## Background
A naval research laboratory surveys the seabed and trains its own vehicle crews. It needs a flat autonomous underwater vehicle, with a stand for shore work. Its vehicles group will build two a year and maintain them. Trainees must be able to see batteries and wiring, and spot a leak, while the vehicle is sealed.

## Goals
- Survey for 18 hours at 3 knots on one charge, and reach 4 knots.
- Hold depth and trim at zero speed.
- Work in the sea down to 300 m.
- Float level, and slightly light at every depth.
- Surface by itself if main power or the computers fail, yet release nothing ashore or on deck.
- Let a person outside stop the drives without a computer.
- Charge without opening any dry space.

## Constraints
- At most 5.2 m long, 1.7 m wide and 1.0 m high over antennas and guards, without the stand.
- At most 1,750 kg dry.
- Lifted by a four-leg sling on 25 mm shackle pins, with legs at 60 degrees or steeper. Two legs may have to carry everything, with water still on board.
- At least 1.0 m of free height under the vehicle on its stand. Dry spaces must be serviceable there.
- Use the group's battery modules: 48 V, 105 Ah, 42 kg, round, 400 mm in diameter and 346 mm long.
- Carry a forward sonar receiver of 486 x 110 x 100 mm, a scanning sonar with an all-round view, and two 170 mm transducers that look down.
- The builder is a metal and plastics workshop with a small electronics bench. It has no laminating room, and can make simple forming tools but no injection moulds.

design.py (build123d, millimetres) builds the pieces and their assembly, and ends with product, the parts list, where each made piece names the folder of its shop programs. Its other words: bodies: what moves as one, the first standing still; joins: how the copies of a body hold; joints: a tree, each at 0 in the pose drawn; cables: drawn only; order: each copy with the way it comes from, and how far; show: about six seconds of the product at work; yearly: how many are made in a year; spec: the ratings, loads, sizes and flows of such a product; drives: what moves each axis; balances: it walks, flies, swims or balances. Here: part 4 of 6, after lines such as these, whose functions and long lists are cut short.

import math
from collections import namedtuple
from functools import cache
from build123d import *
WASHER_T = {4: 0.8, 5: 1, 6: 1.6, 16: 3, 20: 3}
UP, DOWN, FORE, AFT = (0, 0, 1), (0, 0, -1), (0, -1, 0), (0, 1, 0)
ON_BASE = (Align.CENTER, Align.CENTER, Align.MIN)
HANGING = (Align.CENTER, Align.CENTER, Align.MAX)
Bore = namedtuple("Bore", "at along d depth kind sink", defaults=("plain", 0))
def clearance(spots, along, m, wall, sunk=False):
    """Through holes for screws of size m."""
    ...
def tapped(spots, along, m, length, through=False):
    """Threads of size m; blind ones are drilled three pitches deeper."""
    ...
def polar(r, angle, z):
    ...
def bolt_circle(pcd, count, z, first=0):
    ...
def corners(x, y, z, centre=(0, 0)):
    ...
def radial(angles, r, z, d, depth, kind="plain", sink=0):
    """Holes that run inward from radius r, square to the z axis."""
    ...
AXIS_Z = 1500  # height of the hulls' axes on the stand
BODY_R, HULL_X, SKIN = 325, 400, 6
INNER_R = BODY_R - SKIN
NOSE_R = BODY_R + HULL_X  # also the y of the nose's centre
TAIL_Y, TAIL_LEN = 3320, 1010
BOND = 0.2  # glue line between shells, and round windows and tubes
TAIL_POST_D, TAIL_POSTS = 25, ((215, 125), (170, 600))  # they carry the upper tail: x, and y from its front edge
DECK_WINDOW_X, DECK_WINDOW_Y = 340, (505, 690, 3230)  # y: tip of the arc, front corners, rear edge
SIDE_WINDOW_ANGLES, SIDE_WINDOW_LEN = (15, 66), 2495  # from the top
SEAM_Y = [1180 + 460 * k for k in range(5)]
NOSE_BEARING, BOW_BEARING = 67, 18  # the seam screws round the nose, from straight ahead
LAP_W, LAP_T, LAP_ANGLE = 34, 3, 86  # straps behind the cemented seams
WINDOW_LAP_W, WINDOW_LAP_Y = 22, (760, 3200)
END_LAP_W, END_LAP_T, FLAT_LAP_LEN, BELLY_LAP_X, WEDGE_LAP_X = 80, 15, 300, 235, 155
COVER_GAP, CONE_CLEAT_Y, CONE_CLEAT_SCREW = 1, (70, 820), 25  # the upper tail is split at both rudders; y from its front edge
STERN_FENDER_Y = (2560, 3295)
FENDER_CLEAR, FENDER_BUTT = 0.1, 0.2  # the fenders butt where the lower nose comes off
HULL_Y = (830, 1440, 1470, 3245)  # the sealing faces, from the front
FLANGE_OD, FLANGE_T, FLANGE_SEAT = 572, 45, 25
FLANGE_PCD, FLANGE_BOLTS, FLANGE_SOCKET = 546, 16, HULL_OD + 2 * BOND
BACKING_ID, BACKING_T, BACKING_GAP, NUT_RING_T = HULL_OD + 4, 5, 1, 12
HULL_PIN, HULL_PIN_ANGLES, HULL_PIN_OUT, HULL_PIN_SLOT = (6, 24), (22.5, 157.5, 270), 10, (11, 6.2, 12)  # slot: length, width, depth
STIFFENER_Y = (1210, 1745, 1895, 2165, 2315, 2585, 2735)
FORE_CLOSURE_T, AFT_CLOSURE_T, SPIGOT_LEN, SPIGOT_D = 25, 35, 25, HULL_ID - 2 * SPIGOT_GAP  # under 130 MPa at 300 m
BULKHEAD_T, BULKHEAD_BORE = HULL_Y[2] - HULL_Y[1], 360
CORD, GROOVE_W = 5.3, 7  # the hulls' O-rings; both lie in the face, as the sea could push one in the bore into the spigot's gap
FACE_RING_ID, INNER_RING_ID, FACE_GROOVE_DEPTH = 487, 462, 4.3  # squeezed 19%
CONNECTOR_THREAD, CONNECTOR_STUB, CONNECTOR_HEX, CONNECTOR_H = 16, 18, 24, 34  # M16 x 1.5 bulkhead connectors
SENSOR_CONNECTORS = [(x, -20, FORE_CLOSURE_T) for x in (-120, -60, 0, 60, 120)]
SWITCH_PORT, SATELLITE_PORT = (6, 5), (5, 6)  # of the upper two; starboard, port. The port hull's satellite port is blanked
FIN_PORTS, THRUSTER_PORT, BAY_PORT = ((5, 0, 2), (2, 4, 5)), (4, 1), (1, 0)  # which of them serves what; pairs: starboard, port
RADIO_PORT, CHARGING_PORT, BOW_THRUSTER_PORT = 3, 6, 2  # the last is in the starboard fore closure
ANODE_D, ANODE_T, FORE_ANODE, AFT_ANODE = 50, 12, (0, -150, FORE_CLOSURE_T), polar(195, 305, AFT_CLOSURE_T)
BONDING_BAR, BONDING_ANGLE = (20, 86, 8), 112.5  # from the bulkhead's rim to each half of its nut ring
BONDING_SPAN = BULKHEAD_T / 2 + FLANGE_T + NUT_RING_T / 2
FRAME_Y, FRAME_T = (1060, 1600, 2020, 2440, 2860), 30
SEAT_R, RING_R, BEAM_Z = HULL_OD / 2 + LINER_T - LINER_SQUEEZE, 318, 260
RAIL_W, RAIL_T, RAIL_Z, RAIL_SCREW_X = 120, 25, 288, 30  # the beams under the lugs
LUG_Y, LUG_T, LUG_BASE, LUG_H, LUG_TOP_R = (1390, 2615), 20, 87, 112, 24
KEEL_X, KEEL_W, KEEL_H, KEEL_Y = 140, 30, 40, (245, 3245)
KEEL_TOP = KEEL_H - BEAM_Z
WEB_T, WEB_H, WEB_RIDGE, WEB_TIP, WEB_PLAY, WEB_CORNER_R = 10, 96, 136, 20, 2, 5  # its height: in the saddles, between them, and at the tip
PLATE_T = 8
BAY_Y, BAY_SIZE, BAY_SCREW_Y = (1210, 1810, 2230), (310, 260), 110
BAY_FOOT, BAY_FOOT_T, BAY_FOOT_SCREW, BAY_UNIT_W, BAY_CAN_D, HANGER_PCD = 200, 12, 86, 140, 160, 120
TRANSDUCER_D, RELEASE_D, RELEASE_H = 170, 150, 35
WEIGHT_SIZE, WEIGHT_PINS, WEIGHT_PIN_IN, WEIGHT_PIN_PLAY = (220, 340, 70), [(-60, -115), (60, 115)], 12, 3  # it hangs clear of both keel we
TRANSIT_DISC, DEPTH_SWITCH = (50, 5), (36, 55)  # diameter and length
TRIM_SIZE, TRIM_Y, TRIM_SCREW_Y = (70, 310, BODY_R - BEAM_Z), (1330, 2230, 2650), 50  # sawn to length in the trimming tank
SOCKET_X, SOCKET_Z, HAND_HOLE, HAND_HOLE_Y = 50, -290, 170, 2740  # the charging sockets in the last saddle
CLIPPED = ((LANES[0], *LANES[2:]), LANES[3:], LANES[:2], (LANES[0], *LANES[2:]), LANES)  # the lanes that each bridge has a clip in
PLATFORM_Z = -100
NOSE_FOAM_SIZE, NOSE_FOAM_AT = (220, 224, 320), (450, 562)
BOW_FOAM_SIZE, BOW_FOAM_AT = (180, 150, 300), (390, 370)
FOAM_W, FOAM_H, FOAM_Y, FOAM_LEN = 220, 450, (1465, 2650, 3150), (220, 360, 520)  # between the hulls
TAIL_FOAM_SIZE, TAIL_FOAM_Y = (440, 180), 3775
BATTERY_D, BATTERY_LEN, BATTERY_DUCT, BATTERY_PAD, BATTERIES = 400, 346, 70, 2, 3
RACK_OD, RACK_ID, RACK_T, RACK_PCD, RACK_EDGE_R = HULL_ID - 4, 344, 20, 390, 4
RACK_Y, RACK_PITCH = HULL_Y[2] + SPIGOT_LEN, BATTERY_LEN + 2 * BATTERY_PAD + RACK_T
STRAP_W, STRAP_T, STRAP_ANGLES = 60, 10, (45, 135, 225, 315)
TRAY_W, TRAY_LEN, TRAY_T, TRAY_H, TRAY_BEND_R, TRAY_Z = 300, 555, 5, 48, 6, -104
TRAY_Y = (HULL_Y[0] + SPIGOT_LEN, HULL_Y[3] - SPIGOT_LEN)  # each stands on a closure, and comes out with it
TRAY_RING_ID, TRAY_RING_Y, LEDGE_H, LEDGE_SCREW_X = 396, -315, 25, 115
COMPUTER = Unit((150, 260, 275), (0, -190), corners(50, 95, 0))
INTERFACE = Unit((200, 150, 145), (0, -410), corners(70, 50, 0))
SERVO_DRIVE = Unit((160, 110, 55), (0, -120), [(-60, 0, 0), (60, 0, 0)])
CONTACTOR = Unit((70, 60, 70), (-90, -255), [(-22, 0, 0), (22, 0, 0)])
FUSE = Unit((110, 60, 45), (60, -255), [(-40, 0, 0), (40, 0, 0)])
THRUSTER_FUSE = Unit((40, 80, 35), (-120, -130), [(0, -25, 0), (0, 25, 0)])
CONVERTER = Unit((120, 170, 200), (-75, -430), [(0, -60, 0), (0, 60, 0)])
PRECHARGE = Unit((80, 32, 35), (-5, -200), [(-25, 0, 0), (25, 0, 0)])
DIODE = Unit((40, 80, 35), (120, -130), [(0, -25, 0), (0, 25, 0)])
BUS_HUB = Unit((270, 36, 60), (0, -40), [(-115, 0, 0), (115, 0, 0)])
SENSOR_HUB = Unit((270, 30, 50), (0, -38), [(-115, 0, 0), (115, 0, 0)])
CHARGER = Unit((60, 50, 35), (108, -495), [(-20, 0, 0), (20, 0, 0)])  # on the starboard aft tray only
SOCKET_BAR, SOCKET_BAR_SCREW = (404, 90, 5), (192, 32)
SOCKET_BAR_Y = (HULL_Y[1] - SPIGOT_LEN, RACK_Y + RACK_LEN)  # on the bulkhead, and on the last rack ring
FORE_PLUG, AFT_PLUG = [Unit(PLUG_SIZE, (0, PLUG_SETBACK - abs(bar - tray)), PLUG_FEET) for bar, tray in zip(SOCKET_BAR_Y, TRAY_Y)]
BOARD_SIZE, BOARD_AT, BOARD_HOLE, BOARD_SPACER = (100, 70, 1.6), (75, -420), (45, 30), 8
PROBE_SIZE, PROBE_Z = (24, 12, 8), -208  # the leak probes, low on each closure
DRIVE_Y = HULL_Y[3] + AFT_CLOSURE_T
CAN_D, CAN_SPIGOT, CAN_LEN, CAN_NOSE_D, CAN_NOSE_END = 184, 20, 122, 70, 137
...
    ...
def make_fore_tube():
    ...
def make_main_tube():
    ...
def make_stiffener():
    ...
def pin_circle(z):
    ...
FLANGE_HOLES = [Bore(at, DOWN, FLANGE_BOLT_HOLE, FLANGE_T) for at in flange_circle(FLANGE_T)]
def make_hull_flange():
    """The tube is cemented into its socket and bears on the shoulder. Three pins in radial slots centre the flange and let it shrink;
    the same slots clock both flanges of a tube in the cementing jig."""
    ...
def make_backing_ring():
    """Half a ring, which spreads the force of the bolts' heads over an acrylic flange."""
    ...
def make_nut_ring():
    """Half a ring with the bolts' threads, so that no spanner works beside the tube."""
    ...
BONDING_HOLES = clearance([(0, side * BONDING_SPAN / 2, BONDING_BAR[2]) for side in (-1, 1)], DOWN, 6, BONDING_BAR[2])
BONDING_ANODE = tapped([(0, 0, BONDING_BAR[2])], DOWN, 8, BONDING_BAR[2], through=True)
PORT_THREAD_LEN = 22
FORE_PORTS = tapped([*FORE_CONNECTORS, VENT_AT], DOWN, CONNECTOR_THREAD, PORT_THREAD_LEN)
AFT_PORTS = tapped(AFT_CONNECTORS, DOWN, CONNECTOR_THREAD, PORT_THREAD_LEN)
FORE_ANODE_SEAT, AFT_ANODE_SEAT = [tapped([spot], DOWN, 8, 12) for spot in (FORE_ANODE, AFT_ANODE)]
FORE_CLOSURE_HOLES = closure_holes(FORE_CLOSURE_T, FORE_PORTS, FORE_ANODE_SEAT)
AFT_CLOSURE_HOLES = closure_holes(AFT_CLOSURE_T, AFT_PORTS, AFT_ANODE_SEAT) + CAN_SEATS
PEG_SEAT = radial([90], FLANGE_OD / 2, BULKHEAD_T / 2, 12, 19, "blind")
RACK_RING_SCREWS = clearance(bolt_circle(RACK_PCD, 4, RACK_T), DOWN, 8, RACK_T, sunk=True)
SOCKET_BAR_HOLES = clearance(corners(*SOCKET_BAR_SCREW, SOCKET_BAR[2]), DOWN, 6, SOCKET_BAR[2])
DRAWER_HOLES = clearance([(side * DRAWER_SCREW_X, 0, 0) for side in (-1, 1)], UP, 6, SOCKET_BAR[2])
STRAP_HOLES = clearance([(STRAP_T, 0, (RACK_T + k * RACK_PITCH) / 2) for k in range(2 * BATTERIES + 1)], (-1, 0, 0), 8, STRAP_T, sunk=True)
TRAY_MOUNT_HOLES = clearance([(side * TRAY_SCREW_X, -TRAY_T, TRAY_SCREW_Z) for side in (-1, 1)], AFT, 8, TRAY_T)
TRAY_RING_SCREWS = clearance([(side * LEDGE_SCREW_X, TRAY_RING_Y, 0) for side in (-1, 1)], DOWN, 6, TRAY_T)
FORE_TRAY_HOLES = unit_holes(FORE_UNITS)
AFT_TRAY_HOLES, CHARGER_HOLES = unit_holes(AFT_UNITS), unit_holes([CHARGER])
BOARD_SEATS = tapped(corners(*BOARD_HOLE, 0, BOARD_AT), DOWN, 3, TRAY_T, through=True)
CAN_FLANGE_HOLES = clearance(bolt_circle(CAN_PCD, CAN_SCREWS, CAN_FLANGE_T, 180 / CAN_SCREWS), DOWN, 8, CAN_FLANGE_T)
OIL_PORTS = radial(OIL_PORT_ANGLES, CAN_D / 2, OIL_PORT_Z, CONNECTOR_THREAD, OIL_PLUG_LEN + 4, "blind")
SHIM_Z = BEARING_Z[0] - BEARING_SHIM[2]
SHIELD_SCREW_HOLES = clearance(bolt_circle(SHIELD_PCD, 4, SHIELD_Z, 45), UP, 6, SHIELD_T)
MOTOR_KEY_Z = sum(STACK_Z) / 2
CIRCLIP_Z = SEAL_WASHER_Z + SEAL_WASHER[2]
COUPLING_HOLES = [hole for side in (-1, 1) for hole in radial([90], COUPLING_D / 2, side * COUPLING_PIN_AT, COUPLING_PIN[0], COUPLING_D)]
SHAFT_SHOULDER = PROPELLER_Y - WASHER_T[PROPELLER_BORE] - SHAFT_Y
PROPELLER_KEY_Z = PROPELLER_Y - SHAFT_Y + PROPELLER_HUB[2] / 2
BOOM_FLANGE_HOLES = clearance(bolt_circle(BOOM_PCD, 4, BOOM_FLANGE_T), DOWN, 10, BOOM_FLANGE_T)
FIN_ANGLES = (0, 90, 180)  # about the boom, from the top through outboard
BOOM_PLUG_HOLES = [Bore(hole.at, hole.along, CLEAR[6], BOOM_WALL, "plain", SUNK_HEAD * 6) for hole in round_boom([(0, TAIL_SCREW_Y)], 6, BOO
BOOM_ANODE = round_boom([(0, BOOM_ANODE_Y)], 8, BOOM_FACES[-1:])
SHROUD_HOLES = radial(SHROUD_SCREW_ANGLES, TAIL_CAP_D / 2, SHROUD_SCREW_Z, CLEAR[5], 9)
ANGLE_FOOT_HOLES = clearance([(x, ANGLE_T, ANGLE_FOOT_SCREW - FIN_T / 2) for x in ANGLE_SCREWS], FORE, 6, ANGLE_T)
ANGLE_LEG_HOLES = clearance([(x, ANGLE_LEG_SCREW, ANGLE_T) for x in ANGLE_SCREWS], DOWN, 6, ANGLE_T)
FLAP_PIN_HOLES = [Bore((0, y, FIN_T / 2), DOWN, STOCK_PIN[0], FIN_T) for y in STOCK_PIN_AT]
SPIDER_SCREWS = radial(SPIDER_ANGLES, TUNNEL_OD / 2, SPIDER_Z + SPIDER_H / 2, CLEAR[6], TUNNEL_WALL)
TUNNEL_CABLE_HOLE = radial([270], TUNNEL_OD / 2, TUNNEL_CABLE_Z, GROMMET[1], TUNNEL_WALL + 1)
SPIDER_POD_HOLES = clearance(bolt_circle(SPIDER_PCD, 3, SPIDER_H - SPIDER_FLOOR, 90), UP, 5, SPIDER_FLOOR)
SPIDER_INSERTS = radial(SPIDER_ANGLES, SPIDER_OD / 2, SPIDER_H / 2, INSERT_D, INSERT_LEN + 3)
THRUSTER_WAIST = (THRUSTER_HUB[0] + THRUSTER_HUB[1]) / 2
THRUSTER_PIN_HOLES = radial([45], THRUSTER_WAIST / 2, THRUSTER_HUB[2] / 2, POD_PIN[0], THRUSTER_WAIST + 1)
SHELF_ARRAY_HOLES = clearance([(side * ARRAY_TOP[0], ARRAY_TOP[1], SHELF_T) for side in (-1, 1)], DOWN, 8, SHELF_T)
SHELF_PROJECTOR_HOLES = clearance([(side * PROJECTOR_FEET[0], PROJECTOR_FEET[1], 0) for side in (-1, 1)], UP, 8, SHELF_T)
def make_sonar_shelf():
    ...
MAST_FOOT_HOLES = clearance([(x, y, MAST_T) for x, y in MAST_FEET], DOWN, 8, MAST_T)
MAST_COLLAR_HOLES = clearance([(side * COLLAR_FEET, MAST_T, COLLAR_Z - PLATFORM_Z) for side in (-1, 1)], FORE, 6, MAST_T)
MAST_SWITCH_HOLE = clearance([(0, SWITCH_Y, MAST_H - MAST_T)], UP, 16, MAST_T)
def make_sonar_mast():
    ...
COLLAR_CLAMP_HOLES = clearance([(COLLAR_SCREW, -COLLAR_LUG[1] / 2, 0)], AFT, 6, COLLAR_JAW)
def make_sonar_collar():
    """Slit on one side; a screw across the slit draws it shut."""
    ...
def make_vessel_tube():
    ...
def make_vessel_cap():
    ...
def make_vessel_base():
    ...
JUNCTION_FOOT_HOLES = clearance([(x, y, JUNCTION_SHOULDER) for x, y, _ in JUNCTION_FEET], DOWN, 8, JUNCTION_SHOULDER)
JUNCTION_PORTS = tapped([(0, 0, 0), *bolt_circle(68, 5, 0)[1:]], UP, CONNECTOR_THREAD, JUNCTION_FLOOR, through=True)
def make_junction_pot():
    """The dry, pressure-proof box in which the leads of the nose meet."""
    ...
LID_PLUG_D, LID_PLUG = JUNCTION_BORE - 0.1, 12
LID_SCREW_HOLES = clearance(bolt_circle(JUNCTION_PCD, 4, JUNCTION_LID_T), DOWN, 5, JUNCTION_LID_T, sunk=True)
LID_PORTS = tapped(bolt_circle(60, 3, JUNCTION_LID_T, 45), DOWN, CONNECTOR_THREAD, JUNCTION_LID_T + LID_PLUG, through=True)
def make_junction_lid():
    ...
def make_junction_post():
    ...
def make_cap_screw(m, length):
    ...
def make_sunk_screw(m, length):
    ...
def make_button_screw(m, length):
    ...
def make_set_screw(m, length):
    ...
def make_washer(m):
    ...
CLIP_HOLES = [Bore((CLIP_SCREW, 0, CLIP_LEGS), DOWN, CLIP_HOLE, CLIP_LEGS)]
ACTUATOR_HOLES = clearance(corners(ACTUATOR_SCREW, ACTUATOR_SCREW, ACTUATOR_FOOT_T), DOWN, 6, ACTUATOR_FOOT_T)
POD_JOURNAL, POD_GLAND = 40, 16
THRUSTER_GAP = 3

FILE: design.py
def make_thruster_shaft():
    with BuildPart() as shaft:
        with Locations((0, 0, POD_LEN - POD_JOURNAL)):
            Cylinder(POD_SHAFT[0] / 2, POD_JOURNAL + POD_SHAFT[1], align=ON_BASE)
        bore(radial([45], POD_SHAFT[0] / 2, POD_LEN + THRUSTER_GAP + THRUSTER_HUB[2] / 2, POD_PIN[0], POD_SHAFT[0]))
    return shaft.part


ARRAY_CLEAT_SEATS = [Vector(polar(CLEAT_FOOT_HOLES[0].at[0], side * BOW_BEARING - 90, 0)) + Vector(0, NOSE_R, 0) for side in (-1, 1)]
ARRAY_HOLES = (tapped([(x, y, -ARRAY_SIZE[2]) for (x, y, _), *_ in PLATFORM_ARRAY_HOLES], UP, 8, 16)
               + tapped([(x, y, 0) for (x, y, _), *_ in SHELF_ARRAY_HOLES], DOWN, 8, 16) + tapped(map(tuple, ARRAY_CLEAT_SEATS), DOWN, 6, 14))


def make_sonar_array():
    with BuildPart() as array:
        Box(*ARRAY_SIZE, align=(Align.CENTER, Align.MIN, Align.MAX))
        fillet(array.edges(), ARRAY_EDGE_R)
        bore(ARRAY_HOLES)
    return array.part


PROJECTOR_HOLES = tapped([hole.at for hole in SHELF_PROJECTOR_HOLES], UP, 8, 16)


def make_projector():
    with BuildPart() as projector:
        with BuildSketch():
            with BuildLine():
                back = Polyline(*mirrored_outline(PROJECTOR_BACK))
                RadiusArc(back @ 0, back @ 1, PROJECTOR_R)
            make_face()
        extrude(amount=PROJECTOR_H, dir=UP)
        bore(PROJECTOR_HOLES)
    return projector.part


SONAR_JOURNAL = (20, 40)


def make_sonar_body():
    with BuildPart() as body:
        revolve(half_section([(0, SONAR_Z[0] - 20), (18, SONAR_Z[0] - 20), (18, SONAR_Z[0]), (SONAR_D, SONAR_Z[0]), (SONAR_D, SONAR_Z[1]), (0, SONAR_Z[1])]), Axis.Z)
        bore([Bore((0, 0, SONAR_Z[1]), DOWN, SONAR_JOURNAL[0] + 0.05, SONAR_JOURNAL[1] - 0.4)])
    return body.part


def make_sonar_head():
    (ring, ring_h), (cap, cap_h), top = SONAR_RING, SONAR_CAP, SONAR_RING[1] + SONAR_CAP[1]
    with BuildPart() as head:
        revolve(half_section([(0, -SONAR_JOURNAL[1]), (SONAR_JOURNAL[0], -SONAR_JOURNAL[1]), (SONAR_JOURNAL[0], 0.5), (ring - 6, 0.5), (ring, 3), (ring, ring_h - 4),
                              (cap, ring_h), (cap, top - 3), (SONAR_CROWN[0], top - 3 + SONAR_CROWN[1]), (0, top - 3 + SONAR_CROWN[1])]), Axis.Z)
        with Locations((0, cap / 2 - 4, ring_h + 2)):
            Box(cap, 10, cap_h - 8, align=(Align.CENTER, Align.MIN, Align.MIN), mode=Mode.SUBTRACT)  # the transducer's face
    return head.part


CAMERA_BEZEL = 3


def make_camera():
    with BuildPart() as camera:
        revolve(half_section([(0, -CAMERA_LEN), (CAMERA_D, -CAMERA_LEN), (CAMERA_D, 0), (CAMERA_POD_D, 0), (CAMERA_POD_D, CAMERA_BEZEL), (LENS_D, CAMERA_BEZEL), (LENS_D, -2), (0, -2)]), Axis.Z)
    return camera.part


BAY_FOOT_HOLES = clearance(corners(BAY_FOOT_SCREW, BAY_FOOT_SCREW, BAY_FOOT_T), DOWN, 6, BAY_FOOT_T)
HANGER_HOLES = tapped(bolt_circle(HANGER_PCD, 3, 0), DOWN, 6, 14)
HANGER_LEAD_Z = -20

DOPPLER_PORT, PROFILER_PORT = [radial([angle], TRANSDUCER_D / 2, HANGER_LEAD_Z, CONNECTOR_THREAD, PORT_THREAD_LEN, "blind") for angle in (270, 90)]
TRANSDUCER_H = BODY_R + KEEL_TOP


def make_bay_unit(height, round_can=False):
    """A pressure-proof unit that stands on a bay plate."""
    with BuildPart() as unit:
        with BuildSketch():
            RectangleRounded(BAY_FOOT, BAY_FOOT, 12)
        extrude(amount=BAY_FOOT_T)
        with BuildSketch():
            if round_can:
                Circle(BAY_CAN_D / 2)
            else:
                RectangleRounded(BAY_UNIT_W, BAY_UNIT_W, 16)
        extrude(amount=height)
        chamfer(unit.faces().sort_by(Axis.Z)[-1].edges(), 5)
        bore(BAY_FOOT_HOLES)
    return unit.part


def make_hanger(diameter, height, port=(), beams=0):
    """A round unit that hangs under a bay plate."""
    with BuildPart() as unit:
        Cylinder(diameter / 2, height, align=HANGING)
        if beams:
            with Locations((0, 0, -height)):
                with PolarLocations(diameter / 4 + 4, beams, 45):
                    Cylinder(diameter / 6, 8, mode=Mode.SUBTRACT)
        bore([*HANGER_HOLES, *port])
    return unit.part


def make_deck_unit(profile):
    """A round unit with a threaded stem."""
    with BuildPart() as unit:
        revolve(half_section([(0, -STEM_LEN), (16, -STEM_LEN), (16, 0), *profile, (0, profile[-1][1])]), Axis.Z)
    return unit.part


WHIP = [(WHIP_FOOT[0] - 6, 0), (WHIP_FOOT[0], 6), (WHIP_FOOT[0], WHIP_FOOT[1]), (36, WHIP_FOOT[1] + 3), (34, 58), (28, 60), (17, 130), (14, WHIP_H - 6), (8, WHIP_H)]
BEACON = [(BEACON_D, 0), (BEACON_D, BEACON_RIM), (BEACON_GLASS - 8, BEACON_RIM), (BEACON_GLASS - 8, BEACON_H - BEACON_RIM), (BEACON_D, BEACON_H - BEACON_RIM), (BEACON_D, BEACON_H), (BEACON_GLASS, BEACON_H), (BEACON_GLASS, BEACON_H - 4)]
SATELLITE_ANTENNA = [(76, 0), (76, 14), (50, 24)]
MODEM_TRANSDUCER = [(70, 0), (70, 50), (88, 60), (88, 120), (60, 138)]
RADIO_ANTENNA = [(25, 0), (25, 20), (14, 26), (12, BLADE_H - 12)]
MAIN_SWITCH = [(40, 0), (40, 13), (36, 15)]
VELOCITY_PROBE = [(44, 0), (44, 40), (20, 44), (20, 66), (36, 68), (36, 74)]


def make_bead():
    with BuildPart() as bead:
        Sphere(BEAD_D / 2)
    return bead.part


# ================================================================ where each copy sits
def fore(y):
    """A frame at y whose z looks ahead and whose y looks up."""
    return Pos(0, y, 0) * Rot(90, 0, 0)


def aft(y):
    """A frame at y whose z looks astern and whose y looks up."""
    return Pos(0, y, 0) * Rot(0, 0, 180) * Rot(90, 0, 0)


def each(frames, *moves):
    return [frame * move for frame in frames for move in moves]


def lift(*heights):
    return [Pos(0, 0, z) for z in heights]


def seats(frames, holes, proud=0):
    """Places at the mouths of holes, with z looking out of them."""
    return each(frames, *[Plane(hole.at, z_dir=-Vector(hole.along)).offset(proud).location for hole in holes])


CAP, SUNK, BUTTON, SET = "ISO4762", "ISO10642", "ISO7380", "ISO4026"
# All are of stainless A4. Those that pass acrylic or ABS have a dry locking patch, as liquid thread locker crazes both; the others in metal
# are set with thread locker, and those in inserts are only nipped up.
SCREWS = {
    "Seam screw": (BUTTON, 6, 20), "Cleat screw": (CAP, 6, 20), "Skin screw": (SUNK, 6, 25), "Cover screw": (BUTTON, 6, 20), "Camera screw": (SET, 6, 12),
    "Window screw": (BUTTON, 6, 20), "Transit screw": (CAP, 8, 80), "Aft closure bolt": (CAP, 8, 90), "Bar screw": (CAP, 6, 16), "Socket screw": (CAP, 6, 14),
    "Clamp screw": (CAP, 10, 60), "Rail screw": (SUNK, 10, 45), "Lug screw": (CAP, 10, 140), "Peg screw": (CAP, 12, 16), "Clip screw": (BUTTON, 4, 12),
    "Keel screw": (SUNK, 8, 80), "Trim screw": (SUNK, 8, 80), "Weight pin screw": (CAP, 8, 20), "Anode screw": (CAP, 8, 20),
    "Bay screw": (CAP, 8, 25), "Hanger screw": (SUNK, 6, 20), "Bay unit screw": (CAP, 6, 20), "Platform screw": (CAP, 8, 140),
    "Array screw": (CAP, 8, 20), "Shelf screw": (BUTTON, 8, 20), "Mast screw": (CAP, 8, 14), "Collar screw": (CAP, 6, 20), "Pinch screw": (CAP, 6, 30), "Vessel screw": (CAP, 6, 20),
    "Post screw": (CAP, 8, 25), "Lid screw": (SUNK, 5, 20), "Junction screw": (CAP, 8, 70), "Closure bolt": (CAP, 8, 80), "Bulkhead bolt": (CAP, 8, 140),
    "Rack screw": (SUNK, 8, 35), "Strap screw": (SUNK, 8, 25), "Tray screw": (CAP, 8, 20), "Ring screw": (CAP, 6, 16), "Fore unit screw": (CAP, 6, 14), "Aft unit screw": (CAP, 6, 14),
    "Board screw": (CAP, 3, 14), "Can screw": (CAP, 8, 30), "Shield screw": (CAP, 6, 25), "Boom screw": (CAP, 10, 30), "Tail screw": (SUNK, 6, 20),
    "Shroud screw": (BUTTON, 5, 16), "Fin screw": (CAP, 6, 30), "Angle screw": (CAP, 6, 12), "Actuator screw": (CAP, 6, 16), "Guard screw": (BUTTON, 6, 20),
    "Spider screw": (BUTTON, 6, 20), "Pod screw": (CAP, 5, 20), "Chin screw": (BUTTON, 6, 20), "Tail lap screw": (BUTTON, 6, 20), "Lower tail screw": (BUTTON, 6, 20),
    "Quarter screw": (BUTTON, 6, 20), "Web screw": (CAP, 10, 35), "Bonding screw": (CAP, 6, 20), "Charger screw": (CAP, 6, 14),
}
ON_PLASTIC = ("Seam", "Cleat", "Window", "Cover", "Chin", "Tail lap", "Lower tail", "Quarter", "Clip", "Shroud", "Spider", "Pod")  # these heads bear on washers
WASHERS = {f"{name} washer": SCREWS[f"{name} screw"][1] for name in ON_PLASTIC}
WASHERS |= {"Bonding washer": 6, "Deck washer": 16, "Thrust washer": PROPELLER_BORE, "Propeller washer": SHAFT_THREAD}


def handed(frames, *holes):
    """Seats on a starboard and a port copy, each at holes of its own."""
    return [place for frame, own in zip(frames, holes) for place in seats([frame], own)]


def on_washers(name, frames, holes):
    return {f"{name} washer": seats(frames, holes), f"{name} screw": seats(frames, holes, WASHER_T[WASHERS[f"{name} washer"]])}


def across(frames, holes, deep, shaft):
    """Places so deep in cross holes; the slot of a spring pin then lies in the line of the load."""
    return each(frames, *[Plane(hole.at, x_dir=shaft, z_dir=-Vector(hole.along)).offset(-deep).location for hole in holes])


BODY, OVER = Pos(0, 0, AXIS_Z), Rot(0, 180, 0)
BELLY, DECK, PLATFORM_TOP = BODY * OVER, BODY * Pos(0, 0, BODY_R), BODY * Pos(0, 0, PLATFORM_Z)
HULLS = [BODY * Pos(side * HULL_X, 0, 0) for side in (-1, 1)]  # starboard, port
SEALS = each(HULLS, fore(HULL_Y[0]), aft(HULL_Y[1]), fore(HULL_Y[2]), aft(HULL_Y[3]))
FLANGES = each(HULLS, aft(HULL_Y[0]), fore(HULL_Y[1]), aft(HULL_Y[2]), fore(HULL_Y[3]))
FORE_ENDS, AFT_ENDS = SEALS[0::4], SEALS[3::4]
SOCKET_BARS = each(HULLS, fore(SOCKET_BAR_Y[0]), aft(SOCKET_BAR_Y[1]))
HALF_RINGS = [Pos(0, 0, FLANGE_T) * Rot(0, 0, turn) for turn in (0, 180)]
RACKS, DRIVES = each(HULLS, aft(RACK_Y)), each(HULLS, aft(DRIVE_Y))
BATTERY_PLACES = each(RACKS, *lift(*[RACK_T + BATTERY_PAD + k * RACK_PITCH for k in range(BATTERIES)]))
STRAPS = each(RACKS, *[Rot(0, 0, a) * Pos(BATTERY_D / 2, 0, 0) for a in STRAP_ANGLES])
FORE_TRAYS, AFT_TRAYS = [each(HULLS, Pos(0, y, TRAY_Z) * Rot(0, 0, turn)) for y, turn in zip(TRAY_Y, (180, 0))]
TRAYS = FORE_TRAYS + AFT_TRAYS
BOARDS = each(AFT_TRAYS, Pos(*BOARD_AT, BOARD_SPACER))
COUPLINGS, SHAFTS, PROPELLERS = each(DRIVES, *lift(MOTOR_SHAFT_END + 1)), each(HULLS, aft(SHAFT_Y)), each(HULLS, aft(PROPELLER_Y))
BOOMS = [HULLS[0] * OVER, HULLS[1]]  # x looks outboard
STOCKS = each(BOOMS, *[Rot(0, a, 0) * Pos(0, STOCK_Y, 0) for a in FIN_ANGLES])
FINS = each(STOCKS, Plane((0, 0, 0), x_dir=AFT, z_dir=(1, 0, 0)).location)
ANGLES, ACTUATORS = each(FINS, Pos(0, BOOM_W / 2, FIN_T / 2)), each(STOCKS, *lift(BOOM_W / 2))
TIES = each(STOCKS, *[Pos(0, x, FIN_TIP) * Rot(0, 0, 90) for x in TIE_X])
BRIDGES, SADDLES = [each([side], *map(fore, FRAME_Y)) for side in (BODY, BELLY)]
RAILS, KEELS = each(HULLS, *lift(RAIL_Z)), [BODY * Pos(side * KEEL_X, 0, -BEAM_Z) for side in (-1, 1)]
WEBS = [keel * Plane((inward * (KEEL_W + WEB_T) / 2, 0, 0), x_dir=AFT, z_dir=(1, 0, 0)).location for keel, inward in zip(KEELS, (1, -1))]
TAILS = [half * Pos(0, TAIL_Y, 0) for half in (BELLY, BODY)]
BELLY_LAPS = [BELLY * Pos(side * BELLY_LAP_X, NOSE_R, INNER_R - BOND / 2 - END_LAP_T) for side in (-1, 1)]
CONE_LAPS = [TAILS[0] * Pos(side * HULL_X, 0, 0) * Rot(0, side * 45 - LAP_ANGLE / 2, 0) for side in (-1, 1)]
WEDGE_LAPS = [TAILS[0] * Pos(side * WEDGE_LAP_X, 0, 0) for side in (-1, 1)]
RIM_CLEATS, CROWN_CLEATS = [[TAILS[1] * Pos(side * HULL_X, 0, 0) * Rot(0, side * angle, 0) for side in (-1, 1)] for angle in (90, 0)]
BONDING_FEET = each(SEALS[1::4], *[Rot(0, 0, BONDING_ANGLE + turn) * Plane((FLANGE_OD / 2, 0, (BULKHEAD_T + BONDING_SPAN) / 2), x_dir=AFT, z_dir=(1, 0, 0)).location for turn in (0, 180)])
BONDING_BARS = each(BONDING_FEET, *lift(WASHER_T[6]))
BELLY_STRAPS = [BELLY * Pos(0, y, BODY_R) for y in FRAME_Y]
TRIMS = each(KEELS, *[Pos(0, y, -TRIM_SIZE[2]) for y in TRIM_Y])
CLIPS = [BODY * Pos(x, y, BEAM_Z) * Rot(180, 0, 0) for y, lanes in zip(FRAME_Y, CLIPPED) for x in lanes]
ANODES = seats(FORE_ENDS, FORE_ANODE_SEAT) + seats(AFT_ENDS, AFT_ANODE_SEAT) + handed(KEELS, *KEEL_ANODE) + seats(BOOMS, BOOM_ANODE) + seats(BONDING_BARS[::2], BONDING_ANODE)
BAYS = [BODY * Pos(0, y, KEEL_TOP) for y in (*BAY_Y, *FOAM_Y)]
TRANSIT_DISCS = [BAYS[1] * Pos(x, y, -RELEASE_H - WEIGHT_SIZE[2]) * OVER for x, y in WEIGHT_PINS]
TUNNELS = [BODY * Pos(0, BOW_TUNNEL_Y, 0), *[BODY * Pos(side * STERN_TUNNEL_X, STERN_TUNNEL_Y, 0) for side in (-1, 1)]]
SPIDERS, PODS = each(TUNNELS, *lift(SPIDER_Z)), each(TUNNELS, *lift(SPIDER_Z + SPIDER_H))
THRUSTERS = each(PODS, *lift(POD_LEN + THRUSTER_GAP))
SIDE_CLEATS = [BODY * Pos(0, y, 0) * Rot(0, 0, turn) for turn in (180, 0) for y in SEAM_Y]
NOSE_CLEATS, BOW_CLEATS = [[BODY * Pos(0, NOSE_R, 0) * Rot(0, 0, side * bearing - 90) for side in (-1, 1)] for bearing in (NOSE_BEARING, BOW_BEARING)]
MAST, VESSEL = PLATFORM_TOP * Pos(0, MAST_Y, 0), PLATFORM_TOP * Pos(*VESSEL_AT, 0)
COLLAR = BODY * Pos(0, SONAR_Y, COLLAR_Z)
JUNCTION = BODY * Pos(*JUNCTION_AT, JUNCTION_Z)
LID = JUNCTION * Pos(0, 0, JUNCTION_H)
CAGE = DECK * Pos(0, CAGE_Y, 0)
LEAD_SIDE = dict(zip(DECK_UNITS, (-1, 1, 1, 1, -1, -1)))
STEM_END = {y: BODY_R - STEM_LEN + CAGE_BASE_T * (y == CAGE_Y) for y in DECK_UNITS}
ELBOWS = {y: BODY * Pos(0, y, STEM_END[y]) * Rot(0, 0, 90 - 90 * side) for y, side in LEAD_SIDE.items()}
ALONG, ACROSS = Rot(-90, 0, 0), Rot(0, 90, 0)
LINKS = [BODY * Pos(0, GUARD_Y - GUARD_ROD, side * LINK_Z) * ACROSS for side in (-1, 1)]
BEAD_COLOURS = ("Red", "Yellow", "Green", "Orange", "White")
BEADS = [VESSEL * Pos(polar(VESSEL_OD / 2 - VESSEL_WALL - BEAD_D / 2 - 0.3, 10 + 360 * (k + layer / 2) / BEAD_RING, VESSEL_CAP + VESSEL_PLUG + BEAD_D / 2 + layer * BEAD_RISE))
         for layer in range(BEAD_LAYERS) for k in range(BEAD_RING)]


def beads_of(colour):
    return [k for k in range(len(BEADS)) if BEAD_COLOURS[(2 * k + k // 4) % len(BEAD_COLOURS)] == colour]


def key_place(radius, z, depth):
    return Plane((radius - depth, 0, z), x_dir=UP, z_dir=(1, 0, 0)).location


def on_deck(y, z=0):
    return [DECK * Pos(0, y, z)]


def on_tray(trays, unit):
    return each(trays, Pos(*unit.at, 0))


def fore_port(k, port):
    return seats([FORE_ENDS[k]], [FORE_PORTS[port]])[0]


def aft_port(k, port):
    return seats([AFT_ENDS[k]], [AFT_PORTS[port]])[0]


AT = {
    "Upper nose": [BODY], "Upper panel": [BODY], "Upper tail": TAILS[1:], "Port tail quarter": TAILS[1:], "Starboard tail quarter": TAILS[1:],
    "Lower nose": [BELLY], "Lower panel": [BELLY], "Lower tail": TAILS[:1],
    "Deck window": on_deck(0, -SKIN), "Nose window": [BODY],
    "Side window": [hull * Pos(0, NOSE_R + SIDE_WINDOW_LEN / 2, 0) * Rot(0, 0, turn) * Rot(0, (sum(SIDE_WINDOW_ANGLES) - SIDE_PANE_ANGLE) / 2, 0) for hull, turn in zip(HULLS, (180, 0))],
    "Port tail window": TAILS[1:], "Starboard tail window": TAILS[1:],
    **on_washers("Cover", TAILS[1:], UPPER_TAIL_HOLES), **on_washers("Quarter", TAILS[1:], QUARTER_HOLES), **on_washers("Lower tail", TAILS[:1], LOWER_TAIL_HOLES),
    "Front tail cleat": RIM_CLEATS + CROWN_CLEATS, "Rear tail cleat": RIM_CLEATS,
    "Tail cleat insert": [place for frames, s in zip((RIM_CLEATS + CROWN_CLEATS, RIM_CLEATS), CONE_CLEAT_Y) for place in seats(frames, CONE_CLEAT_INSERTS[s], -BOND)],
    **{f"{length} tail post": each(TAILS[1:], Pos(-x, y, 0), Pos(x, y, 0)) for length, (x, y) in zip(("Long", "Short"), TAIL_POSTS)},
    "Side cleat": SIDE_CLEATS, "Nose cleat": NOSE_CLEATS, "Bow cleat": BOW_CLEATS,
    "Cleat insert": seats(SIDE_CLEATS + NOSE_CLEATS, [CLEAT_INSERT], -BOND) + seats(BOW_CLEATS, [BOW_CLEAT_INSERT], -BOND),
    "Nose lap": [BODY * Pos(0, NOSE_R, 0) * Rot(0, 0, turn) * Pos(HULL_X, 0, 0) for turn in (0, 180)],
    "Starboard chin lap": [BELLY], "Port chin lap": [BELLY], "Belly lap": BELLY_LAPS, **on_washers("Chin", [BELLY], LOWER_NOSE_HOLES),
    "Chin insert": seats([BELLY], CHIN_INSERTS, -BOND) + seats(BELLY_LAPS, BELLY_LAP_INSERTS, -BOND),
    "Cone lap": CONE_LAPS, "Wedge lap": WEDGE_LAPS, **on_washers("Tail lap", TAILS[:1], TAIL_LAP_HOLES),
    "Cone insert": seats(CONE_LAPS, CONE_LAP_INSERTS, -BOND), "Wedge insert": seats(WEDGE_LAPS, WEDGE_LAP_INSERTS, -BOND),
    "Window lap": each([*[BODY * Pos(side * DECK_WINDOW_X, 0, BOND / 2) for side in (-1, 1)], *[hull * Rot(0, side * a, 0) for hull, side in zip(HULLS, (-1, 1)) for a in SIDE_WINDOW_ANGLES]],
                       Pos(0, sum(WINDOW_LAP_Y) / 2, INNER_R - BOND - LAP_T)),
    "Belly strap": BELLY_STRAPS, "Skin screw": seats(BELLY_STRAPS, BELLY_STRAP_HOLES),
    **on_washers("Cleat", BOW_CLEATS, CLEAT_FOOT_HOLES), **on_washers("Seam", [BODY], SIDE_SEAM_HOLES + NOSE_SEAM_HOLES), **on_washers("Window", on_deck(0, -SKIN), DECK_SCREW_HOLES),
    "Bow fender": each([BELLY, BODY], Pos(0, NOSE_R, 0)), "Side fender": each([BELLY, BODY], Pos(0, NOSE_R + FENDER_BUTT, 0)),
    "Stern fender": each([BELLY, BODY], Pos(0, STERN_FENDER_Y[0], 0)),
    "Port camera pod": [BELLY], "Starboard camera pod": [BELLY],
    "Camera": [BODY * Pos(side * POD_AT[0], 0, POD_AT[2]) * fore(POD_AT[1]) * Rot(0, 0, -90) for side in (-1, 1)],
    "Camera insert": seats([BELLY], CAMERA_INSERTS, -BOND), "Camera screw": seats([BELLY], CAMERA_INSERTS, SCREWS["Camera screw"][2] - CAMERA_INSERTS[0].depth),

    "Bridge": BRIDGES, "Saddle": SADDLES, "Clamp screw": seats(BRIDGES, BRIDGE_CLAMP),
    "Liner": [half * Pos(side * HULL_X, y, 0) for half in (BELLY, BODY) for y in FRAME_Y for side in (-1, 1)],
    "Lift rail": RAILS, "Rail screw": seats(RAILS, RAIL_FRAME_HOLES), "Peg screw": seats(SEALS[1::4], PEG_SEAT),
    "Lug": each(RAILS, *[Plane((-LUG_T / 2, y, 0), x_dir=AFT, z_dir=(1, 0, 0)).location for y in LUG_Y]),
    "Lug screw": handed(RAILS, *RAIL_LUG_HOLES), "Lug nut": handed(RAILS, *RAIL_LUG_HOLES[::-1]), "Keel web": WEBS, "Web screw": handed(WEBS, *WEB_SCREW_HOLES),
    "Keel bar": KEELS, "Keel screw": seats(SADDLES, SADDLE_KEEL), "Trim weight": TRIMS, "Trim screw": seats(TRIMS, TRIM_HOLES),
    "Anode": ANODES, "Anode screw": each(ANODES, *lift(ANODE_T)), "Charging socket": seats(SADDLES[-1:], SADDLE_SOCKETS),
    "Cable clip": CLIPS, **on_washers("Clip", CLIPS, CLIP_HOLES),
    "Bay plate": BAYS[:3], "Foam plate": BAYS[3:], "Bay screw": seats(BAYS[:3], BAY_KEEL_HOLES) + seats(BAYS[3:], FOAM_KEEL_HOLES),
    "Doppler log": BAYS[:1], "Weight release": BAYS[1:2], "Profiler": BAYS[2:3], "Hanger screw": seats(BAYS[:3], BAY_HANGER_HOLES),
    "Hanger connector": seats(BAYS[:1], DOPPLER_PORT) + seats(BAYS[2:3], PROFILER_PORT),
    "Weight pin": [BAYS[1] * Pos(x, y, 0) for x, y in WEIGHT_PINS], "Weight pin screw": seats(BAYS[1:2], BAY_PIN_HOLES),
    "Inertial unit": each(BAYS[:1], *lift(PLATE_T)), "Emergency battery": each(BAYS[1:2], *lift(PLATE_T)), "Payload bottle": each(BAYS[2:3], *lift(PLATE_T)),
    "Bay unit screw": seats(each(BAYS[:3], *lift(PLATE_T)), BAY_FOOT_HOLES), **{f"{name} foam": each([bay], *lift(PLATE_T)) for name, bay in zip(("Middle", "Bay", "Stern"), BAYS[3:])},
    "Tail foam": [BODY * Pos(0, TAIL_FOAM_Y, 0)], "Drop weight": each(BAYS[1:2], *lift(-RELEASE_H - WEIGHT_SIZE[2])),
    "Transit disc": TRANSIT_DISCS, "Transit screw": each(TRANSIT_DISCS, *lift(TRANSIT_DISC[1])),
    "Depth switch": [BODY * Pos(-SOCKET_X, 0, SOCKET_Z) * aft(FRAME_Y[2] + FRAME_T / 2)],
    "Beacon switch": [BODY * Pos(SOCKET_X, 0, SOCKET_Z) * fore(FRAME_Y[2] - FRAME_T / 2)],

    "Platform": [PLATFORM_TOP], "Platform screw": seats([PLATFORM_TOP], PLATFORM_POST_HOLES),
    "Platform post": [BODY * Pos(*hole.at[:2], KEEL_TOP) for hole in PLATFORM_POST_HOLES],
    "Nose foam": [PLATFORM_TOP * Pos(side * NOSE_FOAM_AT[0], NOSE_FOAM_AT[1], 0) for side in (-1, 1)],
    "Bow foam": [PLATFORM_TOP * Pos(side * BOW_FOAM_AT[0], BOW_FOAM_AT[1], 0) for side in (-1, 1)],
    "Sonar array": [BODY], "Array screw": seats([PLATFORM_TOP], PLATFORM_ARRAY_HOLES),
    "Sonar shelf": [BODY], "Sonar projector": each([BODY], *lift(SHELF_T)), "Shelf screw": seats([BODY], SHELF_PROJECTOR_HOLES + SHELF_ARRAY_HOLES),
    "Sonar mast": [MAST], "Mast screw": seats([MAST], MAST_FOOT_HOLES),
    "Sonar collar": [COLLAR], "Collar screw": seats([MAST], MAST_COLLAR_HOLES), "Pinch screw": seats([COLLAR], COLLAR_CLAMP_HOLES),
    "Sonar body": [BODY * Pos(0, SONAR_Y, 0)], "Sonar head": [BODY * Pos(0, SONAR_Y, SONAR_Z[1])],
    "Vessel base": [VESSEL], "Vessel tube": each([VESSEL], *lift(VESSEL_CAP)), "Vessel cap": [VESSEL * Pos(0, 0, VESSEL_LEN + 2 * VESSEL_CAP) * OVER],
    "Vessel screw": seats([PLATFORM_TOP], PLATFORM_VESSEL_HOLES),
    **{f"{colour} bead": [BEADS[k] for k in beads_of(colour)] for colour in BEAD_COLOURS},
    "Main switch": [MAST * Pos(0, SWITCH_Y, MAST_H)], "Switch nut": seats([MAST], MAST_SWITCH_HOLE),
    "Junction post": [PLATFORM_TOP * Pos(*hole.at[:2], 0) for hole in PLATFORM_JUNCTION_HOLES], "Post screw": seats([PLATFORM_TOP], PLATFORM_JUNCTION_HOLES),
    "Junction pot": [JUNCTION], "Junction lid": [LID], "Lid O-ring": each([LID], *lift(-LID_PLUG / 2)), "Lid screw": seats([LID], LID_SCREW_HOLES),
    "Junction screw": seats([JUNCTION], JUNCTION_FOOT_HOLES), "Junction connector": seats([JUNCTION], JUNCTION_PORTS), "Lid gland": seats([LID], LID_PORTS),

    "Fore tube": each(FLANGES[0::4], *lift(FLANGE_SEAT)), "Main tube": each(FLANGES[2::4], *lift(FLANGE_SEAT)), "Hull flange": FLANGES,
    "Stiffener": each(HULLS, *map(aft, STIFFENER_Y)),
    "Fore closure": FORE_ENDS, "Bulkhead": SEALS[1::4], "Aft closure": AFT_ENDS, "Hull pin": each(SEALS, *map(Pos, pin_circle(-HULL_PIN_OUT))),
    "Inner O-ring": each(SEALS, *lift(FACE_GROOVE_DEPTH - CORD / 2)), "Face O-ring": each(SEALS, *lift(FACE_GROOVE_DEPTH - CORD / 2)),
    "Backing ring": each(FLANGES[1::4], *HALF_RINGS), "Nut ring": each([flange for k, flange in enumerate(FLANGES) if k % 4 != 1], *HALF_RINGS),
    "Closure bolt": seats(FORE_ENDS, FORE_CLOSURE_HOLES[:FLANGE_BOLTS]), "Aft closure bolt": seats(AFT_ENDS, AFT_CLOSURE_HOLES[:FLANGE_BOLTS]),
    "Bulkhead bolt": seats(FLANGES[1::4], FLANGE_HOLES, BACKING_T), "Vent plug": seats(FORE_ENDS, FORE_PORTS[-1:]),
    "Bonding bar": BONDING_BARS, "Bonding washer": seats(BONDING_FEET, BONDING_HOLES, -BONDING_BAR[2]), "Bonding screw": seats(BONDING_BARS, BONDING_HOLES),
    "Fore connector": [fore_port(k, port) for k in (0, 1) for port in range(len(SENSOR_CONNECTORS)) if (k, port) != (0, BOW_THRUSTER_PORT)],
    "Switch connector": [fore_port(k, SWITCH_PORT[k]) for k in (0, 1)], "Blanking plug": [fore_port(1, SATELLITE_PORT[1])],

    "Aft connector": [aft_port(k, port) for k in (0, 1) for port in (*FIN_PORTS[k], BAY_PORT[k])],
    "Thruster connector": [aft_port(k, THRUSTER_PORT[k]) for k in (0, 1)] + seats(FORE_ENDS[:1], [FORE_PORTS[BOW_THRUSTER_PORT]]),
    "Coax connector": [aft_port(k, RADIO_PORT) for k in (0, 1)] + [fore_port(0, SATELLITE_PORT[0])], "Charge connector": [aft_port(k, CHARGING_PORT) for k in (0, 1)],
    "Socket bar": SOCKET_BARS, "Bar screw": seats(SOCKET_BARS, SOCKET_BAR_HOLES), "Drawer socket": each(SOCKET_BARS, *lift(SOCKET_BAR[2])), "Socket screw": seats(SOCKET_BARS, DRAWER_HOLES),
    "Drawer plug": on_tray(FORE_TRAYS, FORE_PLUG) + on_tray(AFT_TRAYS, AFT_PLUG),
    "Precharge unit": on_tray(AFT_TRAYS, PRECHARGE), "Charging diode": on_tray(AFT_TRAYS, DIODE), "Bus hub": on_tray(AFT_TRAYS, BUS_HUB),
    "Sensor hub": on_tray(FORE_TRAYS, SENSOR_HUB), "Emergency charger": on_tray(AFT_TRAYS[:1], CHARGER), "Charger screw": seats(AFT_TRAYS[:1], CHARGER_HOLES),
    "Rack ring": each(RACKS, *lift(*[k * RACK_PITCH for k in range(BATTERIES + 1)])), "Rack screw": seats(RACKS, RACK_RING_SCREWS),
    "Battery pad": each(BATTERY_PLACES, *lift(-BATTERY_PAD, BATTERY_LEN)), "Battery": BATTERY_PLACES, "Rack strap": STRAPS, "Strap screw": seats(STRAPS, STRAP_HOLES),
    "Fore tray": FORE_TRAYS, "Aft tray": AFT_TRAYS, "Tray screw": seats(TRAYS, TRAY_MOUNT_HOLES),
    "Tray ring": each(TRAYS, Pos(0, 0, -TRAY_Z) * fore(TRAY_RING_Y + RACK_T / 2)), "Ring screw": seats(TRAYS, TRAY_RING_SCREWS),
    "Computer": on_tray(FORE_TRAYS, COMPUTER), "Interface unit": on_tray(FORE_TRAYS, INTERFACE), "Fore unit screw": seats(FORE_TRAYS, FORE_TRAY_HOLES),
    "Servo drive": on_tray(AFT_TRAYS, SERVO_DRIVE), "Contactor": on_tray(AFT_TRAYS, CONTACTOR), "Main fuse": on_tray(AFT_TRAYS, FUSE),
    "Thruster fuse": on_tray(AFT_TRAYS, THRUSTER_FUSE), "Converter": on_tray(AFT_TRAYS, CONVERTER), "Aft unit screw": seats(AFT_TRAYS, AFT_TRAY_HOLES),
    "Leak probe": each(AFT_ENDS + FORE_ENDS, Pos(0, PROBE_Z, -SPIGOT_LEN - PROBE_SIZE[2])), "Supervisor board": BOARDS, "Board spacer": seats(AFT_TRAYS, BOARD_SEATS), "Board screw": seats(AFT_TRAYS, BOARD_SEATS, BOARD_SPACER + BOARD_SIZE[2]),

    "Motor can": DRIVES, "Can screw": seats(DRIVES, CAN_FLANGE_HOLES), "End shield": DRIVES, "Shield screw": seats(DRIVES, SHIELD_SCREW_HOLES),
    "Can O-ring": each(DRIVES, *lift(CAN_GROOVE_AT)), "Can face O-ring": each(DRIVES, *lift(CAN_CORD / 2 - CAN_GROOVE_DEPTH)),
    "Stator": DRIVES, "Rotor": DRIVES, "Rotor hub": DRIVES, "Motor shaft": DRIVES, "Motor key": each(DRIVES, key_place(HUB_BORE / 2, MOTOR_KEY_Z, MOTOR_KEY_DEPTH)),
    "Bearing inner ring": each(DRIVES, *lift(*BEARING_Z)), "Bearing outer ring": each(DRIVES, *lift(*BEARING_Z)), "Bearing shim": each(DRIVES, *lift(SHIM_Z)),
    "Lip seal": each(DRIVES, *lift(LIP_SEAL_Z)), "Seal seat": each(DRIVES, *lift(CAN_NOSE_END - FACE_SEAT_W)), "Face seal": each(DRIVES, *lift(CAN_NOSE_END)),
    "Seal washer": each(DRIVES, *lift(SEAL_WASHER_Z)), "Circlip": each(DRIVES, *lift(CIRCLIP_Z)), "Oil plug": seats(DRIVES, OIL_PORTS),
    "Coupling": COUPLINGS, "Coupling pin": across(COUPLINGS, COUPLING_HOLES, COUPLING_D / 2, UP), "Propeller shaft": SHAFTS,
    "Boom flange": each(DRIVES, *lift(CAN_LEN)), "Boom screw": seats(each(DRIVES, *lift(CAN_LEN)), BOOM_FLANGE_HOLES), "Boom": BOOMS,
    "Tail bearing": each(HULLS, aft(TAIL_BEARING_Y[0])), "Tail screw": seats(BOOMS, BOOM_PLUG_HOLES), "Tail bush": each(HULLS, aft(TAIL_BEARING_Y[1])),
    "Shroud": each(HULLS, aft(SHROUD_Y)), **on_washers("Shroud", each(HULLS, aft(SHROUD_Y)), SHROUD_HOLES),
    "Right propeller": PROPELLERS[:1], "Left propeller": PROPELLERS[1:], "Thrust washer": each(SHAFTS, *lift(SHAFT_SHOULDER)),
    "Propeller key": each(SHAFTS, key_place(PROPELLER_BORE / 2, PROPELLER_KEY_Z, PROPELLER_KEY_DEPTH)),
    "Propeller washer": each(PROPELLERS, *lift(PROPELLER_HUB[2])), "Propeller nut": each(PROPELLERS, *lift(PROPELLER_HUB[2] + WASHER_T[SHAFT_THREAD])),

    "Fin": FINS, "Fin bush": each(STOCKS, Pos(0, 0, FIN_ARM_UNDER) * OVER), "Fin angle": ANGLES,
    "Fin screw": seats(ANGLES, ANGLE_LEG_HOLES), "Angle screw": seats(ANGLES, ANGLE_FOOT_HOLES),
    "Actuator case": ACTUATORS, "Actuator output": ACTUATORS, "Actuator screw": seats(ACTUATORS, ACTUATOR_HOLES),
    "Flap": FINS, "Stock": STOCKS, "Stock pin": across(FINS, FLAP_PIN_HOLES, FIN_T / 2, AFT),
    "Guard ring": each(HULLS, aft(GUARD_Y)), "Guard rod": each(FINS, *lift(-GUARD_GAP, GUARD_GAP)), "Guard tie": TIES, "Guard screw": each(TIES, *lift(TIE_SIZE[2])),
    "Guard link": each(LINKS, OVER * Pos(0, 0, LINK_GAP / 2), Pos(0, 0, LINK_GAP / 2)), "Link sleeve": each(LINKS, *lift(-LINK_SLEEVE[2] / 2)),

    "Bow tunnel": TUNNELS[:1], "Stern tunnel": TUNNELS[1:], "Spider": SPIDERS, "Spider insert": seats(SPIDERS, SPIDER_INSERTS, -BOND), "Spider shim": seats(SPIDERS, SPIDER_INSERTS),
    **on_washers("Spider", TUNNELS, SPIDER_SCREWS), "Grommet": seats(TUNNELS, TUNNEL_CABLE_HOLE),
    "Thruster pod": PODS, "Thruster shaft": PODS, **on_washers("Pod", SPIDERS, SPIDER_POD_HOLES),
    "Thruster propeller": THRUSTERS, "Thruster pin": across(THRUSTERS, THRUSTER_PIN_HOLES, THRUSTER_WAIST / 2, UP),

    "Satellite antenna": on_deck(DISC_Y), "Disc radome": on_deck(DISC_Y), "Modem transducer": on_deck(DOME_Y), "Dome radome": on_deck(DOME_Y),
    "Radio antenna": on_deck(BLADE_Y), "Blade radome": on_deck(BLADE_Y), "Radome screw": seats(on_deck(0, -SKIN), RADOME_HOLES),
    "Cage base": [CAGE], "Cage leg": [CAGE * Pos(spot) for spot in bolt_circle(2 * CAGE_R, 4, CAGE_BASE_T, 65)], "Cage ring": each([CAGE], *lift(CAGE_H - CAGE_RING[1])),
    "Velocity probe": on_deck(CAGE_Y, CAGE_BASE_T), "Beacon": on_deck(BEACON_Y), "Beacon glass": on_deck(BEACON_Y, BEACON_RIM), "Whip antenna": on_deck(WHIP_Y),
    "Deck washer": seats(on_deck(0, -SKIN), STEM_HOLES), "Deck nut": seats(on_deck(0, -SKIN), STEM_HOLES, WASHER_T[16]),
    "Antenna plug": [ELBOWS[y] for y in (DISC_Y, BLADE_Y, WHIP_Y)], "Deck plug": [ELBOWS[y] for y in (DOME_Y, CAGE_Y, BEACON_Y)],

    "Stand base rail": [Pos(side * STAND_X, STAND_BASE_Y[0], STAND_TUBE / 2) * ALONG for side in (-1, 1)],
    "Stand top rail": [Pos(side * STAND_X, STAND_POST_Y[0] - STAND_TUBE / 2, STAND_TOP - STAND_TUBE / 2) * ALONG for side in (-1, 1)],
    "Stand cross tube": [Pos(STAND_TUBE / 2 - STAND_X, y, z) * ACROSS for z in (STAND_TUBE / 2, STAND_TOP - STAND_TUBE / 2) for y in STAND_POST_Y],
    "Stand post": [Pos(side * STAND_X, y, STAND_TUBE) for side in (-1, 1) for y in STAND_POST_Y],
    "Stand pad": [Pos(side * STAND_X, sum(STAND_POST_Y) / 2, STAND_TOP) for side in (-1, 1)],
}


def placed(name, piece):
    return [place * piece for place in AT[name]]


def screws(name):
    standard, m, length = SCREWS[name]
    return placed(name, {CAP: make_cap_screw, SUNK: make_sunk_screw, BUTTON: make_button_screw, SET: make_set_screw}[standard](m, length))


def washers(name):
    return placed(name, make_washer(WASHERS[name]))


if __name__ == "__main__":
    assembly = Compound(children=[
        *placed("Upper nose", make_upper_nose()),  # Upper nose
        *placed("Upper panel", make_upper_panel()),  # Upper panel
        *placed("Upper tail", make_upper_tail()),  # Upper tail
        *placed("Port tail quarter", make_port_tail_quarter()),  # Port tail quarter
        *placed("Starboard tail quarter", make_starboard_tail_quarter()),  # Starboard tail quarter
        *placed("Lower nose", make_lower_nose()),  # Lower nose
        *placed("Lower panel", make_lower_panel()),  # Lower panel
        *placed("Lower tail", make_lower_tail()),  # Lower tail
        *placed("Deck window", make_deck_window()),  # Deck window
        *placed("Nose window", make_nose_window()),  # Nose window
        *placed("Side window", make_side_window()),  # Side window
        *placed("Port tail window", make_port_tail_window()),  # Port tail window
        *placed("Starboard tail window", make_starboard_tail_window()),  # Starboard tail window
        *placed("Long tail post", make_long_tail_post()),  # Long tail post
        *placed("Short tail post", make_short_tail_post()),  # Short tail post
        *placed("Side cleat", make_side_cleat()),  # Side cleat
        *placed("Nose cleat", make_nose_cleat()),  # Nose cleat
        *placed("Bow cleat", make_bow_cleat()),  # Bow cleat
        *placed("Front tail cleat", make_front_tail_cleat()),  # Front tail cleat
        *placed("Rear tail cleat", make_rear_tail_cleat()),  # Rear tail cleat
        *placed("Nose lap", make_nose_lap()),  # Nose lap
        *placed("Starboard chin lap", make_starboard_chin_lap()),  # Starboard chin lap
        *placed("Port chin lap", make_port_chin_lap()),  # Port chin lap
        *placed("Belly lap", make_belly_lap()),  # Belly lap
        *placed("Cone lap", make_cone_lap()),  # Cone lap
        *placed("Wedge lap", make_wedge_lap()),  # Wedge lap
        *placed("Window lap", make_window_lap()),  # Window lap
        *placed("Belly strap", make_belly_strap()),  # Belly strap
        *placed("Bow fender", make_bow_fender()),  # Bow fender
        *placed("Side fender", make_side_fender()),  # Side fender
        *placed("Stern fender", make_stern_fender()),  # Stern fender
        *placed("Port camera pod", make_port_camera_pod()),  # Port camera pod
        *placed("Starboard camera pod", make_starboard_camera_pod()),  # Starboard camera pod
        *placed("Bridge", make_bridge()),  # Bridge
        *placed("Saddle", make_saddle()),  # Saddle
        *placed("Liner", make_liner()),  # Liner
        *placed("Lift rail", make_lift_rail()),  # Lift rail
        *placed("Lug", make_lug()),  # Lug
        *placed("Keel bar", make_keel_bar()),  # Keel bar
        *placed("Keel web", make_keel_web()),  # Keel web
        *placed("Bay plate", make_bay_plate()),  # Bay plate
        *placed("Foam plate", make_foam_plate()),  # Foam plate
        *placed("Bay foam", make_bay_foam()),  # Bay foam
        *placed("Middle foam", make_middle_foam()),  # Middle foam
        *placed("Stern foam", make_stern_foam()),  # Stern foam
        *placed("Tail foam", make_tail_foam()),  # Tail foam
        *placed("Drop weight", make_drop_weight()),  # Drop weight
        *placed("Weight pin", make_weight_pin()),  # Weight pin
        *placed("Transit disc", make_transit_disc()),  # Transit disc
        *placed("Trim weight", make_trim_weight()),  # Trim weight
        *placed("Platform", make_platform()),  # Platform
        *placed("Platform post", make_platform_post()),  # Platform post
        *placed("Nose foam", make_nose_foam()),  # Nose foam
        *placed("Bow foam", make_bow_foam()),  # Bow foam
        *placed("Sonar shelf", make_sonar_shelf()),  # Sonar shelf
        *placed("Sonar mast", make_sonar_mast()),  # Sonar mast
        *placed("Sonar collar", make_sonar_collar()),  # Sonar collar
        *placed("Vessel base", make_vessel_base()),  # Vessel base
        *placed("Vessel tube", make_vessel_tube()),  # Vessel tube
        *placed("Vessel cap", make_vessel_cap()),  # Vessel cap
        *placed("Junction post", make_junction_post()),  # Junction post
        *placed("Junction pot", make_junction_pot()),  # Junction pot
        *placed("Junction lid", make_junction_lid()),  # Junction lid
        *placed("Fore tube", make_fore_tube()),  # Fore tube
        *placed("Main tube", make_main_tube()),  # Main tube
        *placed("Hull flange", make_hull_flange()),  # Hull flange
        *placed("Stiffener", make_stiffener()),  # Stiffener
        *placed("Backing ring", make_backing_ring()),  # Backing ring
        *placed("Nut ring", make_nut_ring()),  # Nut ring
